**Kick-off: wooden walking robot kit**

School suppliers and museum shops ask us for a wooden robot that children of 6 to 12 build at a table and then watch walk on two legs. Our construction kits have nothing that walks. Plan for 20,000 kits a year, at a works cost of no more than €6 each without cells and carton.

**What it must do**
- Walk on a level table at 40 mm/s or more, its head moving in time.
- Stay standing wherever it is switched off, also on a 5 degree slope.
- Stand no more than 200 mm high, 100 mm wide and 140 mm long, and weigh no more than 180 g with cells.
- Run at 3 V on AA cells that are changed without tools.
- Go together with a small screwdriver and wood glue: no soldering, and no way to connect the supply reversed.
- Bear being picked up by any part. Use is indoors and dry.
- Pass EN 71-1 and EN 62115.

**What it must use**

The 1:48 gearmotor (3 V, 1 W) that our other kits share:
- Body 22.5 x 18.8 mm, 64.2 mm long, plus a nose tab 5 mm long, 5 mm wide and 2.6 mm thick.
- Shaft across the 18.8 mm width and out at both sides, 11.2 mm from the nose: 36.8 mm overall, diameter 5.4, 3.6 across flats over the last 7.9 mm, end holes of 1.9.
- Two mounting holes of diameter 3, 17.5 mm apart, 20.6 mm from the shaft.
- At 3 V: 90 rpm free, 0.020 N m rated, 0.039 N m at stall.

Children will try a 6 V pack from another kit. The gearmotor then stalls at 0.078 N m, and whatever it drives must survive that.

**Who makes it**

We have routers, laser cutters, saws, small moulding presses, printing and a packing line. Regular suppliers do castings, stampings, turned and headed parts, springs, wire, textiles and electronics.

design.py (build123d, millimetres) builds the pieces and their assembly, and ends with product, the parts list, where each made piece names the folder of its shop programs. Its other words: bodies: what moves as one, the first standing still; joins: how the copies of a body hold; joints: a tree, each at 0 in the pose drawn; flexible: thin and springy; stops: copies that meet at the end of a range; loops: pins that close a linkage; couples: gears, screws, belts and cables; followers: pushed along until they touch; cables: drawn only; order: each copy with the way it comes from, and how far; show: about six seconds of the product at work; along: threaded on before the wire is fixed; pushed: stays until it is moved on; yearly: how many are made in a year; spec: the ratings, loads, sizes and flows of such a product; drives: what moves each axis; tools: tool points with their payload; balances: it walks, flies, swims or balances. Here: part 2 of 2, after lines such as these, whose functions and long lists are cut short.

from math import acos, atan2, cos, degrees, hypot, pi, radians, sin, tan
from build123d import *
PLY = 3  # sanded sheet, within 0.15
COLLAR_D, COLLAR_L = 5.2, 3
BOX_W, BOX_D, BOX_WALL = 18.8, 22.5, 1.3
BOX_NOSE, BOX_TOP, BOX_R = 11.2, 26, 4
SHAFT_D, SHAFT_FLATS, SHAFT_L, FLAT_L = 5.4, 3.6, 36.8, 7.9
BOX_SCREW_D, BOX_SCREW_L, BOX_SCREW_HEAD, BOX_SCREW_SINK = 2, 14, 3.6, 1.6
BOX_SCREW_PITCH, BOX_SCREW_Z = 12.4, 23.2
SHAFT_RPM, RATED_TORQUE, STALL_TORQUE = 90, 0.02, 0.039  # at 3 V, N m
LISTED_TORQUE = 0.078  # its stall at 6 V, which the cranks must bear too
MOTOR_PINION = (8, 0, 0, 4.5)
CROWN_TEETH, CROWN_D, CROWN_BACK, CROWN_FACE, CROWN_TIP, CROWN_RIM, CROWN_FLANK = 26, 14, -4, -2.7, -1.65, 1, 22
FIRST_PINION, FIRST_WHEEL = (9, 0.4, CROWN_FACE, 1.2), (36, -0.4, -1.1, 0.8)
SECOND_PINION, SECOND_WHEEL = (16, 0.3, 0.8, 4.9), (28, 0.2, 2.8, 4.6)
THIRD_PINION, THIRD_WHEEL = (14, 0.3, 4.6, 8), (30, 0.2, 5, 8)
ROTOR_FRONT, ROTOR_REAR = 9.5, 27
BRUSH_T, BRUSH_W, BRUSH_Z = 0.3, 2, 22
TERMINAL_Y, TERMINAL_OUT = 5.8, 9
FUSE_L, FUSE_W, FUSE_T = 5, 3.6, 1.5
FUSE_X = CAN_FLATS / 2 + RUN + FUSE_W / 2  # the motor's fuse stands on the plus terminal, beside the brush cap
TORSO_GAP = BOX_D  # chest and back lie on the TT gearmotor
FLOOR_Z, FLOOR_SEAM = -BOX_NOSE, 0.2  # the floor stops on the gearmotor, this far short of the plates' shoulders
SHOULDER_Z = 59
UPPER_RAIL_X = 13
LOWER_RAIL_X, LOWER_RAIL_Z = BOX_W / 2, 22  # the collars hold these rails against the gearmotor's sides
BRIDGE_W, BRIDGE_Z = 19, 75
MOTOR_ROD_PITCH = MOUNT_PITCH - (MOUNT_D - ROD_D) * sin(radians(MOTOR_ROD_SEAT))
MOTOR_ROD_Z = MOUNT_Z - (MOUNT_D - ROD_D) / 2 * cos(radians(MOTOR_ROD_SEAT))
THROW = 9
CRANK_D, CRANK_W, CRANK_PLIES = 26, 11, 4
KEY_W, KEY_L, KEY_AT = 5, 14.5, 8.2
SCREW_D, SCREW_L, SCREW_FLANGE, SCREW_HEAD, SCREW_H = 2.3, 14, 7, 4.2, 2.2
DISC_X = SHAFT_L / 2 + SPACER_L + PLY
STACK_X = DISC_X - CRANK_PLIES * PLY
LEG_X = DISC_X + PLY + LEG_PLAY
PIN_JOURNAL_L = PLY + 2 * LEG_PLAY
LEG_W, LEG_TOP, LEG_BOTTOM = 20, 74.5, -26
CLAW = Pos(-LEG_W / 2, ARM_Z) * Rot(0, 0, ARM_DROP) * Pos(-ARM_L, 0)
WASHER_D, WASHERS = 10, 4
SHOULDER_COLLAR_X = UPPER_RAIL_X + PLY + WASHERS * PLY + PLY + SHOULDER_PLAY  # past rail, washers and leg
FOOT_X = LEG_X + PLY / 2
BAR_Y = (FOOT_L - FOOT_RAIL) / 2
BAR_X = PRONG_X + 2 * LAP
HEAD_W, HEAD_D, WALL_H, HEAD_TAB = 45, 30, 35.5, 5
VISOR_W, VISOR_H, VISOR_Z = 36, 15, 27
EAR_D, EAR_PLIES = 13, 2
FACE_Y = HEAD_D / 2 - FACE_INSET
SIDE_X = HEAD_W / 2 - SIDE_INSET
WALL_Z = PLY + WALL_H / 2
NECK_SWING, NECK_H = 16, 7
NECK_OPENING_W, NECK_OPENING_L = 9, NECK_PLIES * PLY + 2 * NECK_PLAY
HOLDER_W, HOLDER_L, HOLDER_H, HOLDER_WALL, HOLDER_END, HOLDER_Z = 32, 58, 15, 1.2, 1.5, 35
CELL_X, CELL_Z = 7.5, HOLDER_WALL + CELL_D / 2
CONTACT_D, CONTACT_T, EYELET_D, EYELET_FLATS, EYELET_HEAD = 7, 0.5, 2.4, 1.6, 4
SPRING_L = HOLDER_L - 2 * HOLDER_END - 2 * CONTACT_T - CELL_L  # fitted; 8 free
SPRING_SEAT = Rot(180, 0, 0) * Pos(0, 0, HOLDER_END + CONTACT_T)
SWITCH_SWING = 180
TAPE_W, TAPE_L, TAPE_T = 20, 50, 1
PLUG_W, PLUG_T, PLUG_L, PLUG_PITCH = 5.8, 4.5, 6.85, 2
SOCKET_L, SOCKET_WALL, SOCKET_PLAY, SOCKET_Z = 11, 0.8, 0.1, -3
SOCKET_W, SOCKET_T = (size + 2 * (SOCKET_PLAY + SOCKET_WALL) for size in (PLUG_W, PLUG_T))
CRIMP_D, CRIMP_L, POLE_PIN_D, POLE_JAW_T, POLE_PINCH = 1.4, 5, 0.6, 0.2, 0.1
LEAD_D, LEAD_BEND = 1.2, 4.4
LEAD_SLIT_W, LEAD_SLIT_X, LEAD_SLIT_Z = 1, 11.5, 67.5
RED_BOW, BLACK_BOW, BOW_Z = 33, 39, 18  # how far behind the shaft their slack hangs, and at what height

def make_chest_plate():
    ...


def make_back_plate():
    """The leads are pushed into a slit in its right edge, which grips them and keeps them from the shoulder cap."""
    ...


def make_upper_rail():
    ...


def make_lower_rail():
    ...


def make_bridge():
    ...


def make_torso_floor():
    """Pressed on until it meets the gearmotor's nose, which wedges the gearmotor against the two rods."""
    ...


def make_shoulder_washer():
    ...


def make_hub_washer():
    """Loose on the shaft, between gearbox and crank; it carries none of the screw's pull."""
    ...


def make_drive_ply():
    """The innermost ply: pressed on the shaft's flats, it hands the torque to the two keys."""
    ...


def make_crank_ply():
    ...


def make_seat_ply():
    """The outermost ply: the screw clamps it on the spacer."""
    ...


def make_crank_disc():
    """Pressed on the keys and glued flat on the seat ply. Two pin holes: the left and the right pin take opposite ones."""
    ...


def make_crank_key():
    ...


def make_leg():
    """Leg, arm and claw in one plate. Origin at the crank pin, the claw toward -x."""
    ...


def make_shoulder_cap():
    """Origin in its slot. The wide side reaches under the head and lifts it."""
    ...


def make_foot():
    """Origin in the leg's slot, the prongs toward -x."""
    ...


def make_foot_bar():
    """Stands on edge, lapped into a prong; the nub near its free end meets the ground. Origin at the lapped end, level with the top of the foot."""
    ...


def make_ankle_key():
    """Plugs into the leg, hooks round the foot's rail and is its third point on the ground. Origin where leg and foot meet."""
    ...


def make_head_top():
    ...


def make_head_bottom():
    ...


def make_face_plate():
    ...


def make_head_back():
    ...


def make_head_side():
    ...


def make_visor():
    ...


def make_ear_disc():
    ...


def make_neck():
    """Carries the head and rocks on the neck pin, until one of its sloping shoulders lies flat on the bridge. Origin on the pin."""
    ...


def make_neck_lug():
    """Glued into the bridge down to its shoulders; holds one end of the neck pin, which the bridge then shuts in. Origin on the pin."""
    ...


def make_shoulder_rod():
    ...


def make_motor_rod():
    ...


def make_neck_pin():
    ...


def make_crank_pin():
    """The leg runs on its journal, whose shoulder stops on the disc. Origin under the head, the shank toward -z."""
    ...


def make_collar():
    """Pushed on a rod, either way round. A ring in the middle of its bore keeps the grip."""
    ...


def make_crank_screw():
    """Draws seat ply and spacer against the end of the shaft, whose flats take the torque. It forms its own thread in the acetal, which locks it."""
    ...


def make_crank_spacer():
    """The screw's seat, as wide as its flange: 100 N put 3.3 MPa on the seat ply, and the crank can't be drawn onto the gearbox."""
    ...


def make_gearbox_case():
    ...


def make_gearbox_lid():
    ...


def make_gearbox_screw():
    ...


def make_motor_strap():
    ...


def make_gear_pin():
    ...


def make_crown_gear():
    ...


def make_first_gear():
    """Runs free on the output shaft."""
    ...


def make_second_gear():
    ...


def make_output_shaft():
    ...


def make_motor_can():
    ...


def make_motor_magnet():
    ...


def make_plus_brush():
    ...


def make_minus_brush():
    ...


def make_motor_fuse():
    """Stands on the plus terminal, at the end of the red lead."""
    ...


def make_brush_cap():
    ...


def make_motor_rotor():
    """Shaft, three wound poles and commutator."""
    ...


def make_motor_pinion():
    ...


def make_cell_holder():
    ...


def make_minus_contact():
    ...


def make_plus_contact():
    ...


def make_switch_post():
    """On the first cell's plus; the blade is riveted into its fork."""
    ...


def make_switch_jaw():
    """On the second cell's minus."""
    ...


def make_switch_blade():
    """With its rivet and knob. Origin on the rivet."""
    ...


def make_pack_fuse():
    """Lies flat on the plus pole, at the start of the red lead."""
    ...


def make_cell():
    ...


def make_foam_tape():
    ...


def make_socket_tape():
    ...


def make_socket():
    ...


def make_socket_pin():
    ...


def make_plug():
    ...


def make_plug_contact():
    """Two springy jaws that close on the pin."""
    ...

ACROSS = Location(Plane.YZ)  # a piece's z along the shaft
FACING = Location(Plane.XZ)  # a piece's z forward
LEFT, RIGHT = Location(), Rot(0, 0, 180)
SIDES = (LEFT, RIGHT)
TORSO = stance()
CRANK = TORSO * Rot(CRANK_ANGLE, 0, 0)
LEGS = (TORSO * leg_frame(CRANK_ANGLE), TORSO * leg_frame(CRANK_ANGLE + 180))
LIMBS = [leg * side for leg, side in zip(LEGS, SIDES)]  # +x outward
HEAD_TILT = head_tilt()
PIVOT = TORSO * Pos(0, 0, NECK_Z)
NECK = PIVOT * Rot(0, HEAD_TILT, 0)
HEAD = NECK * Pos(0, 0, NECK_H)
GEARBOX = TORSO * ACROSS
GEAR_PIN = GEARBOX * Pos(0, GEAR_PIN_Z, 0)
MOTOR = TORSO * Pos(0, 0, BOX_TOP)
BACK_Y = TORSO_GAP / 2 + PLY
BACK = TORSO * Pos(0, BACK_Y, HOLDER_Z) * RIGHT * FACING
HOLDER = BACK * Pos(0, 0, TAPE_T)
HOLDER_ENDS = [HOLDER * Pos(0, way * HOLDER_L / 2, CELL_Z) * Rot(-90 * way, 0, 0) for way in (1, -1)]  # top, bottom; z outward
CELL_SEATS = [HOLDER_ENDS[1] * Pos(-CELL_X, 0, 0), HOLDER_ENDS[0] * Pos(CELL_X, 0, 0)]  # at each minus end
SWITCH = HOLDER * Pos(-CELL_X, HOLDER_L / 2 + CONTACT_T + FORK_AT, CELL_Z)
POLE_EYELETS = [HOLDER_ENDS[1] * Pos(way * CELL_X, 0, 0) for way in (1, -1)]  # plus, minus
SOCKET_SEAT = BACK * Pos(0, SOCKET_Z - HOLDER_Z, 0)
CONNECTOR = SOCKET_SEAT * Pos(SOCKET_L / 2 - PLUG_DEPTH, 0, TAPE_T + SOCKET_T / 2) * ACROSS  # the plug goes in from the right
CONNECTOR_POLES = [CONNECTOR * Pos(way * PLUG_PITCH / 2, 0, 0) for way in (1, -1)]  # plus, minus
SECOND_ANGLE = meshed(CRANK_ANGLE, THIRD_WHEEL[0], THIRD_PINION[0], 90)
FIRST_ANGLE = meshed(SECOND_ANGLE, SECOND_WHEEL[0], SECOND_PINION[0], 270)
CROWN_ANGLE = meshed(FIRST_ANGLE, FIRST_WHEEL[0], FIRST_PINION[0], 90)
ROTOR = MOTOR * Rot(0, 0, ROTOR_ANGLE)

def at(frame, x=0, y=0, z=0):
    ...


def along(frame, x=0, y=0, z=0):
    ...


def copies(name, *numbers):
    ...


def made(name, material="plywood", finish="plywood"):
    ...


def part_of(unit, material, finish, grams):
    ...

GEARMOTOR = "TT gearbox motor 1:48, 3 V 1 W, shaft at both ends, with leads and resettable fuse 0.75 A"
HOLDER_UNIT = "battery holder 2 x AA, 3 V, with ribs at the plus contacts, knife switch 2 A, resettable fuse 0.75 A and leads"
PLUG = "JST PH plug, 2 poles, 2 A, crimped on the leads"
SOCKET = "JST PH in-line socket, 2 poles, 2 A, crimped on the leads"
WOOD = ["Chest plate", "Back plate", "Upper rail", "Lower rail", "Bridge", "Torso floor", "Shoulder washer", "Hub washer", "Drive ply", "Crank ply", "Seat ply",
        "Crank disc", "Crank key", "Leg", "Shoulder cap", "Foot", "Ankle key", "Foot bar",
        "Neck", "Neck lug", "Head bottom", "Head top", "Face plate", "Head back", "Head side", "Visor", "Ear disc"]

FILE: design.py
GEARMOTOR_PARTS = {  # the rotor is steel with copper windings and commutator; a fuse is listed by its sleeve
    "Gearbox case": ("ABS", "#f5b80a plastic", 3.6), "Gearbox lid": ("ABS", "#f5b80a plastic", 3.4), "Gearbox screw": ("steel", "zinc steel", 0.4),
    "Motor strap": ("PVC", "clear", 0.5), "Gear pin": ("steel", "steel", 0.4),
    "Crown gear": ("acetal (POM)", "white plastic", 0.4), "First gear": ("acetal (POM)", "white plastic", 0.7),
    "Second gear": ("acetal (POM)", "white plastic", 0.6), "Output shaft": ("acetal (POM)", "white plastic", 1.6),
    "Motor can": ("steel", "zinc steel", 5.6), "Motor magnet": ("ferrite", "dark grey plastic", 2.1), "Brush cap": ("PA6", "black plastic", 0.8),
    "Plus brush": ("phosphor bronze", "copper", 0.1), "Minus brush": ("phosphor bronze", "copper", 0.1),
    "Motor rotor": ("steel", "copper", 7.7), "Motor pinion": ("acetal (POM)", "white plastic", 0.1),
    "Motor fuse": ("PVC", "black plastic", 0.1),
}
HOLDER_PARTS = {  # the contacts' springs are steel and the blade's knob is plastic
    "Cell holder": ("ABS", "black plastic", 7.5), "Minus contact": ("brass C260", "brass", 0.4), "Plus contact": ("brass C260", "brass", 0.3),
    "Switch post": ("brass C260", "brass", 0.4), "Switch jaw": ("brass C260", "brass", 0.5), "Switch blade": ("brass C260", "nickel", 0.5),
    "Pack fuse": ("PVC", "black plastic", 0.1),
}
GEARMOTOR_COPIES = [c for name in GEARMOTOR_PARTS for c in copies(name, *((1, 2) if name in ("Gearbox screw", "Motor magnet") else (1,)))]
HOLDER_COPIES = [f"{name}-1" for name in HOLDER_PARTS]
SHAFT_AXIS = along(TORSO, x=1)
HEAD_WALLS = ["Face plate-1", "Head back-1", "Head side-1", "Head side-2"]
CROSS_PIECES = ["Upper rail-1", "Upper rail-2", "Lower rail-1", "Lower rail-2", "Bridge-1"]


def plies(n):
    """From the gearbox outward."""
    return [f"Drive ply-{n}", *copies("Crank ply", 2 * n - 1, 2 * n), f"Seat ply-{n}"]


def keys(n):
    return copies("Crank key", 2 * n - 1, 2 * n)


def bars(n):
    return copies("Foot bar", 2 * n - 1, 2 * n)


def leg_copies(n):
    return [f"Leg-{n}", f"Shoulder cap-{n}", f"Foot-{n}", f"Ankle key-{n}", *bars(n)]


def side_joins(n):
    """The joins of the left (1) or right (2) side."""
    pairs = [("Output shaft-1", f"Drive ply-{n}")]
    pairs += [(key, c) for key in keys(n) for c in (*plies(n), f"Crank disc-{n}")]
    pairs += [(f"Crank pin-{n}", f"Crank disc-{n}"), (f"Crank pin-{n}", f"Collar-{n + 2}")]
    pairs += [(f"Leg-{n}", f"{name}-{n}") for name in ("Shoulder cap", "Foot", "Ankle key")]
    pairs += [("Shoulder rod-1", f"Collar-{n}"), *[(f"Motor rod-{k}", f"Collar-{2 + 2 * k + n}") for k in (1, 2)]]
    pairs += [(f"Neck-{n}", "Head bottom-1")]
    ears = copies("Ear disc", 2 * n - 1, 2 * n)
    # The ears' glue also fills the play of the notches round the foot, and holds the crank disc, and the lugs, which a knock on the head lifts
    glued = [(f"Head side-{n}", ears[0]), ears, *[(f"Foot-{n}", c) for c in (f"Ankle key-{n}", *bars(n))], (f"Seat ply-{n}", f"Crank disc-{n}"), (f"Neck lug-{n}", "Bridge-1")]
    sprung = [["Cell holder-1", f"Cell-{n}", "snap"], [f"Plug contact-{n}", f"Socket pin-{n}", "clamp"]]
    return [[*pair, "press"] for pair in pairs] + [[*pair, "glue"] for pair in glued] + sprung


def put(what, frame, travel, **way):
    return {"put": what if isinstance(what, list) else [what], "from": along(frame, **way), "travel": travel}


def side_steps(n):
    """Crank, washers and leg of the left (1) or right (2) side."""
    outward, limb = TORSO * SIDES[n - 1], LIMBS[n - 1]
    return [
        put(f"Hub washer-{n}", outward, 15, x=1),
        {"group": f"crank {n}", "steps": [{"put": plies(n)[:1]}, put(keys(n), outward, 10, x=1),
                                          *[put(c, outward, 20, x=1) for c in (*plies(n)[1:-1], f"Crank spacer-{n}", f"Seat ply-{n}", f"Crank disc-{n}")]]},
        put(f"@crank {n}", outward, 15, x=1),
        put(f"Crank screw-{n}", outward, 25, x=1),
        *[put(c, outward, 30, x=1) for c in copies("Shoulder washer", *range((n - 1) * WASHERS + 1, n * WASHERS + 1))],
        {"group": f"leg {n}", "steps": [{"put": [f"Leg-{n}"]}, put(f"Shoulder cap-{n}", limb, 10, z=1), put(f"Foot-{n}", limb, 10, z=-1),
                                        put(f"Ankle key-{n}", limb, 10, x=1), put(bars(n), limb, 15, x=-1)]},
        put(f"@leg {n}", outward, 70, x=1),
        put(f"Crank pin-{n}", outward, 20, x=1),
        {"put": [f"Collar-{n + 2}"], "path": [along(outward, x=-7), along(CRANK * SIDES[n - 1], y=-30)]},
        put(f"Collar-{n}", outward, 10, x=1),
    ]


def hinge(name, on, moves, frame, axis, **more):
    return {"name": name, "type": "hinge", "on": on, "moves": moves, "at": at(frame), "axis": axis, **more}


def mesh(follows, drive, ratio, *between):
    return {"follows": follows, "drive": drive, "ratio": ratio, "between": list(between), "unit": True}


def lead(colour, start, way, end):
    return {"d": LEAD_D, "finish": f"{colour} plastic",
            "through": [["torso", *start], *[["torso", at(TORSO, *point), along(TORSO, *heading)] for point, heading in way], ["torso", *end]]}


def holder_lead(colour, pole, turn_x):
    """From an eyelet, behind the socket, and back in a half turn into its left end."""
    eye, crimp = POLE_EYELETS[pole], CONNECTOR_POLES[pole]
    y, z = BACK_Y + TAPE_T + SOCKET_T / 2, SOCKET_Z + (1 - 2 * pole) * PLUG_PITCH / 2
    way = [((turn_x, y + 2 * LEAD_BEND, z), (1, 0, 0)), ((turn_x + LEAD_BEND, y + LEAD_BEND, z), (0, -1, 0)), ((turn_x, y, z), (-1, 0, 0))]
    start = CONTACT_T + (1 - pole) * FUSE_T  # the red one starts on its fuse
    return lead(colour, (at(eye, z=start), along(eye, z=1)), way, (at(crimp, z=-CRIMP_L), along(crimp, z=1)))


def motor_lead(colour, pole, bow):
    """From the plug, in a slack bow up the holder's right side, through the back plate's slit, and over the shoulder rod to a motor terminal."""
    crimp, slit_x, side_x = CONNECTOR_POLES[pole], -LEAD_SLIT_X - pole * LEAD_D, -HOLDER_W / 2 - LEAD_BEND - 2 * pole * LEAD_D
    terminal_x, terminal_y, terminal_z = TERMINAL_OUT - LEAD_D / 2, (1 - 2 * pole) * TERMINAL_Y, BOX_TOP + BRUSH_Z + BRUSH_W / 2
    if pole == 0:  # the red one ends on its fuse
        terminal_x, terminal_z = FUSE_X, terminal_z + FUSE_L
    way = [((side_x, bow, BOW_Z), (0, 0, 1)), ((side_x, BACK_Y + 2 * LEAD_BEND - pole * LEAD_D, LEAD_SLIT_Z - 2 * LEAD_BEND), (0, -1, 3)),
           ((slit_x, BACK_Y, LEAD_SLIT_Z), (0, -1, 0)), ((slit_x, TORSO_GAP / 2, LEAD_SLIT_Z), (0, -1, 0)),
           ((-LEAD_BEND, terminal_y, SHOULDER_Z + LEAD_BEND), (2, 0, -1)), ((terminal_x, terminal_y, terminal_z + LEAD_BEND), (0, 0, -1))]
    return lead(colour, (at(crimp, z=CRIMP_L), along(crimp, z=1)), way, (at(TORSO, terminal_x, terminal_y, terminal_z), along(TORSO, z=-1)))


if __name__ == "__main__":
    upper_rail, lower_rail, washer = make_upper_rail(), make_lower_rail(), make_shoulder_washer()
    hub, disc, crank_key = make_hub_washer(), make_crank_disc(), make_crank_key()
    drive_ply, crank_ply, seat_ply = make_drive_ply(), make_crank_ply(), make_seat_ply()
    leg, cap, foot, bar, ankle_key = make_leg(), make_shoulder_cap(), make_foot(), make_foot_bar(), make_ankle_key()
    neck, neck_lug, head_side, ear = make_neck(), make_neck_lug(), make_head_side(), make_ear_disc()
    motor_rod, pin, collar, crank_screw, spacer = make_motor_rod(), make_crank_pin(), make_collar(), make_crank_screw(), make_crank_spacer()
    box_screw, magnet, cell = make_gearbox_screw(), make_motor_magnet(), make_cell()
    socket_pin, plug_contact = make_socket_pin(), make_plug_contact()
    assembly = Compound(children=[
        TORSO * Pos(0, -TORSO_GAP / 2, 0) * FACING * make_chest_plate(),  # Chest plate-1
        TORSO * RIGHT * Pos(0, -TORSO_GAP / 2, 0) * FACING * make_back_plate(),  # Back plate-1
        *[TORSO * side * Pos(UPPER_RAIL_X, 0, SHOULDER_Z) * ACROSS * upper_rail for side in SIDES],  # Upper rail
        *[TORSO * side * Pos(LOWER_RAIL_X, 0, LOWER_RAIL_Z) * ACROSS * lower_rail for side in SIDES],  # Lower rail
        TORSO * Pos(0, 0, BRIDGE_Z) * make_bridge(),  # Bridge-1
        TORSO * Pos(0, 0, FLOOR_Z - PLY) * make_torso_floor(),  # Torso floor-1
        TORSO * Pos(0, 0, SHOULDER_Z) * ACROSS * make_shoulder_rod(),  # Shoulder rod-1
        *[TORSO * side * Pos(UPPER_RAIL_X + (k + 1) * PLY, 0, SHOULDER_Z) * ACROSS * washer for side in SIDES for k in range(WASHERS)],  # Shoulder washer
        *[TORSO * Pos(0, way * MOTOR_ROD_PITCH / 2, MOTOR_ROD_Z) * ACROSS * motor_rod for way in (-1, 1)],  # Motor rod
        *[TORSO * side * Pos(SHOULDER_COLLAR_X, 0, SHOULDER_Z) * ACROSS * collar for side in SIDES],  # Collar
        *[limb * Pos(DISC_X - COLLAR_L, 0, 0) * ACROSS * collar for limb in LIMBS],  # Collar
        *[TORSO * Pos(0, way * MOTOR_ROD_PITCH / 2, MOTOR_ROD_Z) * side * Pos(LOWER_RAIL_X + PLY, 0, 0) * ACROSS * collar for way in (-1, 1) for side in SIDES],  # Collar
        *[CRANK * side * Pos(STACK_X - PLY, 0, 0) * ACROSS * hub for side in SIDES],  # Hub washer
        *[CRANK * side * Pos(STACK_X, 0, 0) * ACROSS * drive_ply for side in SIDES],  # Drive ply
        *[CRANK * side * Pos(STACK_X + k * PLY, 0, 0) * ACROSS * crank_ply for side in SIDES for k in range(1, CRANK_PLIES - 1)],  # Crank ply
        *[CRANK * side * Pos(DISC_X - PLY, 0, 0) * ACROSS * seat_ply for side in SIDES],  # Seat ply
        *[CRANK * side * Pos(DISC_X, 0, 0) * ACROSS * disc for side in SIDES],  # Crank disc
        *[CRANK * side * Pos(STACK_X + KEY_L / 2, 0, way * KEY_AT - PLY / 2) * crank_key for side in SIDES for way in (-1, 1)],  # Crank key
        *[CRANK * side * Pos(SHAFT_L / 2, 0, 0) * ACROSS * spacer for side in SIDES],  # Crank spacer
        *[CRANK * side * Pos(DISC_X, 0, 0) * ACROSS * crank_screw for side in SIDES],  # Crank screw
        *[CRANK * side * Pos(DISC_X + PLY + PIN_JOURNAL_L, -THROW, 0) * ACROSS * pin for side in SIDES],  # Crank pin
        *[frame * Pos(way * FOOT_X - PLY / 2, 0, 0) * ACROSS * leg for frame, way in zip(LEGS, (1, -1))],  # Leg
        *[limb * Pos(FOOT_X, 0, LEG_TOP) * cap for limb in LIMBS],  # Shoulder cap
        *[limb * Pos(FOOT_X, 0, LEG_BOTTOM - PLY) * foot for limb in LIMBS],  # Foot
        *[limb * Pos(LEG_X + PLY, PLY / 2, LEG_BOTTOM) * FACING * ankle_key for limb in LIMBS],  # Ankle key
        *[limb * Pos(BAR_X, way * BAR_Y + PLY / 2, LEG_BOTTOM) * FACING * bar for limb in LIMBS for way in (-1, 1)],  # Foot bar
        *[PIVOT * side * Pos(0, -NECK_OPENING_L / 2, 0) * FACING * neck_lug for side in SIDES],  # Neck lug
        PIVOT * FACING * make_neck_pin(),  # Neck pin-1
        *[NECK * side * FACING * neck for side in SIDES],  # Neck
        HEAD * make_head_bottom(),  # Head bottom-1
        HEAD * Pos(0, 0, PLY + WALL_H) * make_head_top(),  # Head top-1
        HEAD * Pos(0, PLY - FACE_Y, WALL_Z) * FACING * make_face_plate(),  # Face plate-1
        HEAD * Pos(0, FACE_Y, WALL_Z) * FACING * make_head_back(),  # Head back-1
        *[HEAD * side * Pos(SIDE_X - PLY, 0, WALL_Z) * ACROSS * head_side for side in SIDES],  # Head side
        HEAD * Pos(0, -FACE_Y, VISOR_Z) * FACING * make_visor(),  # Visor-1
        *[HEAD * side * Pos(SIDE_X + k * PLY, 0, WALL_Z) * ACROSS * ear for side in SIDES for k in range(EAR_PLIES)],  # Ear disc
        GEARBOX * make_gearbox_case(),  # Gearbox case-1
        GEARBOX * make_gearbox_lid(),  # Gearbox lid-1
        *[GEARBOX * Pos(way * BOX_SCREW_PITCH / 2, BOX_SCREW_Z, BOX_W / 2 - BOX_SCREW_SINK) * box_screw for way in (-1, 1)],  # Gearbox screw
        GEARBOX * make_motor_strap(),  # Motor strap-1
        GEAR_PIN * make_gear_pin(),  # Gear pin-1
        GEAR_PIN * Rot(0, 0, CROWN_ANGLE) * make_crown_gear(),  # Crown gear-1
        GEARBOX * Rot(0, 0, FIRST_ANGLE) * make_first_gear(),  # First gear-1
        GEAR_PIN * Rot(0, 0, SECOND_ANGLE) * make_second_gear(),  # Second gear-1
        CRANK * ACROSS * make_output_shaft(),  # Output shaft-1
        MOTOR * make_motor_can(),  # Motor can-1
        *[MOTOR * side * magnet for side in SIDES],  # Motor magnet
        MOTOR * make_brush_cap(),  # Brush cap-1
        MOTOR * make_plus_brush(),  # Plus brush-1
        MOTOR * make_minus_brush(),  # Minus brush-1
        ROTOR * make_motor_rotor(),  # Motor rotor-1
        ROTOR * Pos(0, 0, -ROTOR_FRONT) * make_motor_pinion(),  # Motor pinion-1
        MOTOR * Pos(FUSE_X, TERMINAL_Y, BRUSH_Z + BRUSH_W / 2) * make_motor_fuse(),  # Motor fuse-1
        BACK * make_foam_tape(),  # Foam tape-1
        HOLDER * make_cell_holder(),  # Cell holder-1
        POLE_EYELETS[0] * make_plus_contact(),  # Plus contact-1
        POLE_EYELETS[1] * make_minus_contact(),  # Minus contact-1
        HOLDER_ENDS[0] * Pos(-CELL_X, 0, 0) * make_switch_post(),  # Switch post-1
        CELL_SEATS[1] * make_switch_jaw(),  # Switch jaw-1
        SWITCH * Rot(0, 0, SWITCH_SWING) * make_switch_blade(),  # Switch blade-1
        POLE_EYELETS[0] * Pos(0, 0, CONTACT_T) * make_pack_fuse(),  # Pack fuse-1
        SOCKET_SEAT * make_socket_tape(),  # Socket tape-1
        CONNECTOR * make_socket(),  # Socket-1
        *[pole * socket_pin for pole in CONNECTOR_POLES],  # Socket pin
        CONNECTOR * make_plug(),  # Plug-1
        *[pole * plug_contact for pole in CONNECTOR_POLES],  # Plug contact
        *[seat * SPRING_SEAT * Pos(0, 0, SPRING_L) * cell for seat in CELL_SEATS],  # Cell
    ])

product = {
    "name": "Wooden walking robot kit",
    "yearly": 20000,
    "pieces": {
        **{name: made(name) for name in WOOD},
        "Shoulder rod": made("Shoulder rod", "steel C45", "nickel"),
        "Motor rod": made("Motor rod", "steel C45", "nickel"),
        "Neck pin": made("Neck pin", "steel C45", "nickel"),
        "Crank pin": made("Crank pin", "cold-heading steel C10C", "nickel"),
        "Collar": made("Collar", "LDPE", "#ff7a24 plastic"),
        "Crank screw": {"bought": "washer-head tapping screw PWA 2.3 x 14", "material": "steel", "finish": "blackened steel", "grams": 0.7,
                        "threads": [{"male": True, "d": SCREW_D, "pitch": -0.8, "from": [0, 0, 0], "to": [0, 0, -SCREW_L]}]},
        "Crank spacer": {"bought": "nylon spacer 7 x 3.2 x 4", "material": "PA6", "finish": "black plastic", "grams": 0.14},
        **{name: part_of(GEARMOTOR, *part) for name, part in GEARMOTOR_PARTS.items()},
        **{name: part_of(HOLDER_UNIT, *part) for name, part in HOLDER_PARTS.items()},
        "Foam tape": {"bought": "double-sided foam tape pad 20 x 50 x 1", "material": "foam", "finish": "white plastic", "grams": 0.2},
        "Socket": part_of(SOCKET, "PA6", "white plastic", 0.4), "Socket pin": part_of(SOCKET, "phosphor bronze", "nickel", 0.05),
        "Plug": part_of(PLUG, "PA6", "white plastic", 0.15), "Plug contact": {**part_of(PLUG, "phosphor bronze", "nickel", 0.03), "flexible": True},
        "Socket tape": {"bought": "double-sided foam tape pad 11 x 7.6 x 1", "material": "foam", "finish": "white plastic", "grams": 0.02},
        "Cell": {"bought": "CELL AA", "grams": 23},
    },
    "bodies": {
        "torso": ["Chest plate-1"],
        "cranks": ["Output shaft-1", *[c for n in (1, 2) for c in (*plies(n), *keys(n), f"Collar-{n + 2}")],
                   *[c for name in ("Hub washer", "Crank spacer", "Crank disc", "Crank screw", "Crank pin") for c in copies(name, 1, 2)]],
        "left leg": leg_copies(1),
        "right leg": leg_copies(2),
        "head": ["Neck-1", "Neck-2", "Head bottom-1", "Head top-1", *HEAD_WALLS, "Visor-1", *copies("Ear disc", 1, 2, 3, 4)],
        "second gear": ["Second gear-1"],
        "first gear": ["First gear-1"],
        "crown gear": ["Crown gear-1"],
        "rotor": ["Motor rotor-1", "Motor pinion-1"],
        "blade": ["Switch blade-1"],
    },
    "joins": [
        *[[plate, c, "press"] for plate in ("Chest plate-1", "Back plate-1") for c in (*CROSS_PIECES, "Torso floor-1")],
        *[[wall, lid, "press"] for wall in HEAD_WALLS for lid in ("Head bottom-1", "Head top-1")],
        ["Torso floor-1", "Gearbox case-1", "press"],
        ["Face plate-1", "Visor-1", "glue"],
        ["Back plate-1", "Foam tape-1", "glue"], ["Foam tape-1", "Cell holder-1", "glue"],
        ["Back plate-1", "Socket tape-1", "glue"], ["Socket tape-1", "Socket-1", "glue"],
        *side_joins(1), *side_joins(2),
    ],
    "joints": [
        hinge("crank", "torso", "cranks", TORSO, SHAFT_AXIS),
        hinge("left pin", "cranks", "left leg", LIMBS[0] * Pos(FOOT_X, 0, 0), SHAFT_AXIS),
        hinge("right pin", "cranks", "right leg", LIMBS[1] * Pos(FOOT_X, 0, 0), SHAFT_AXIS),
        hinge("neck", "torso", "head", NECK, along(TORSO, y=1), range=[-NECK_SWING - HEAD_TILT, NECK_SWING - HEAD_TILT]),
        hinge("second gear", "torso", "second gear", GEAR_PIN, SHAFT_AXIS),
        hinge("first gear", "torso", "first gear", GEARBOX, SHAFT_AXIS),
        hinge("crown gear", "torso", "crown gear", GEAR_PIN, SHAFT_AXIS),
        hinge("rotor", "torso", "rotor", MOTOR, along(TORSO, z=1)),
        hinge("switch", "torso", "blade", SWITCH, along(SWITCH, z=-1), range=[0, SWITCH_SWING], holds_by=["Switch blade-1", "Switch post-1"]),
    ],
    "loops": [{"type": "slot", "between": [body, "torso"], "at": at(TORSO * side, FOOT_X, 0, SHOULDER_Z), "axis": SHAFT_AXIS, "along": along(frame, z=1)}
              for body, side, frame in zip(("left leg", "right leg"), SIDES, LEGS)],
    "couples": [
        mesh("second gear", "crank", -THIRD_WHEEL[0] / THIRD_PINION[0], "Second gear-1", "Output shaft-1"),
        mesh("first gear", "second gear", -SECOND_WHEEL[0] / SECOND_PINION[0], "First gear-1", "Second gear-1"),
        mesh("crown gear", "first gear", -FIRST_WHEEL[0] / FIRST_PINION[0], "Crown gear-1", "First gear-1"),
        mesh("rotor", "crown gear", CROWN_TEETH / MOTOR_PINION[0], "Motor pinion-1", "Crown gear-1"),
    ],
    "stops": [*[{"joint": "neck", "at": way * NECK_SWING - HEAD_TILT, "between": ["Neck-1", "Bridge-1"]} for way in (-1, 1)],
              {"joint": "switch", "at": SWITCH_SWING, "between": ["Switch blade-1", "Switch jaw-1"]}],
    # A rising cap pushes the head 9 degrees past upright; its own weight then takes it on to the stop
    "followers": [{"joint": "neck", "between": ["Head bottom-1", "Shoulder cap-1", "Shoulder cap-2"], "pushed": True}],

    # A step asks 0.018 N m at most: 0.011 to lift and speed up the body, the rest for friction. With its fuses it walks at about 56 rpm and 43 mm/s.
    "drives": [{"joint": "crank", "by": ["Gearbox case-1", "Output shaft-1"], "rated": RATED_TORQUE, "peak": STALL_TORQUE, "speed": 6 * SHAFT_RPM, "brake": False}],
    # It has no tool: the claws are ornaments and carry nothing
    "tools": [{"on": f"Leg-{n}", "at": at(frame * Pos(way * FOOT_X, 0, 0) * ACROSS * CLAW), "payload_kg": 0} for n, frame, way in zip((1, 2), LEGS, (1, -1))],
    "balances": True,  # it walks; switched off, it stands at any crank angle, on slopes to 10 degrees (facing uphill in mid stride, it goes over from 11)
    # One rail: two alkaline AA cells in series, 3 V; 0.15 A running free, 0.42 A walking, 1.1 A stalled. No driver, brake, encoder or sensor.
    # Cell 1 plus - switch post - blade - jaw - cell 2 minus. Cell 2 plus - pack fuse - red lead - socket - plug - red lead - motor fuse - plus brush - rotor - minus brush -
    # black lead - plug - socket - black lead - cell 1 minus. The plug's key and the ribs at the plus contacts keep the polarity, and so the way it walks.
    # The knife switch is the stop: it cuts the only drive. It lies between the cells, so whatever bridges it only starts the motor; the pack's two
    # poles are at the other end, parted by a barrier, and have no circuit while it is open.
    # Leads (AWG 26), connector and switch bear 2 A. A stall on a 6 V pack would draw 2.2 A, so each fuse trips at 1.5 A; a foreign pack still meets the
    # motor's fuse. The motor cools through the torso's open sides.
    "cables": [holder_lead("red", 0, SOCKET_L / 2), holder_lead("black", 1, HOLDER_W / 2 + 2 * LEAD_D), motor_lead("red", 0, RED_BOW), motor_lead("black", 1, BLACK_BOW)],
    "order": [
        {"put": ["Chest plate-1"]},
        put(CROSS_PIECES[:4], TORSO, 10, y=1),
        {"group": "neck", "steps": [{"put": ["Neck lug-1"]}, put("Neck pin-1", TORSO, 10, y=1), *[put(c, TORSO, 15, y=1) for c in ("Neck-1", "Neck-2", "Neck lug-2")]]},
        {"group": "bridge", "steps": [{"put": ["Bridge-1"]}, put("@neck", TORSO, 15, z=1)]},
        put("@bridge", TORSO, 10, y=1),
        put(GEARMOTOR_COPIES, TORSO, 35, y=1),  # it comes with its leads and plug on; they hang out over the right upper rail
        put("Back plate-1", TORSO, 10, y=1),  # then the leads are pushed into its slit
        put(copies("Motor rod", 1, 2), TORSO, 40, x=1),
        put(copies("Collar", 5, 7), TORSO, 15, x=1),
        put(copies("Collar", 6, 8), TORSO, 15, x=-1),
        put("Torso floor-1", TORSO, 10, z=-1),
        put("Shoulder rod-1", TORSO, 65, x=1),
        *side_steps(1),
        *side_steps(2),
        {"group": "head", "steps": [
            {"put": ["Head bottom-1"]}, *[put(wall, HEAD, 45, z=1) for wall in HEAD_WALLS], put("Head top-1", HEAD, 10, z=1), put("Visor-1", HEAD, 10, y=-1),
            *[put(f"Ear disc-{n}", HEAD, 10, x=1 if n <= EAR_PLIES else -1) for n in (1, 2, 3, 4)]]},
        put("@head", HEAD, 20, z=1),
        put(["Foam tape-1", "Socket tape-1"], TORSO, 20, y=1),
        put(HOLDER_COPIES, TORSO, 30, y=1),  # it comes with its leads and socket on
        put(["Socket-1", *copies("Socket pin", 1, 2)], TORSO, 20, y=1),
        put(["Plug-1", *copies("Plug contact", 1, 2)], CONNECTOR, 8, z=1),
        put(copies("Cell", 1, 2), TORSO, 25, y=1),
    ],
    "show": [{"move": {"switch": SWITCH_SWING}, "seconds": 0.6}, {"move": {"crank": 1440}, "seconds": 5, "steady": True}, {"move": {"switch": 0}, "seconds": 0.5}],
    "spec": {"grams": 140, "volts": 3, "watts": 1, "loads": [{"joint": "crank", "newton_metres": LISTED_TORQUE}]},
}
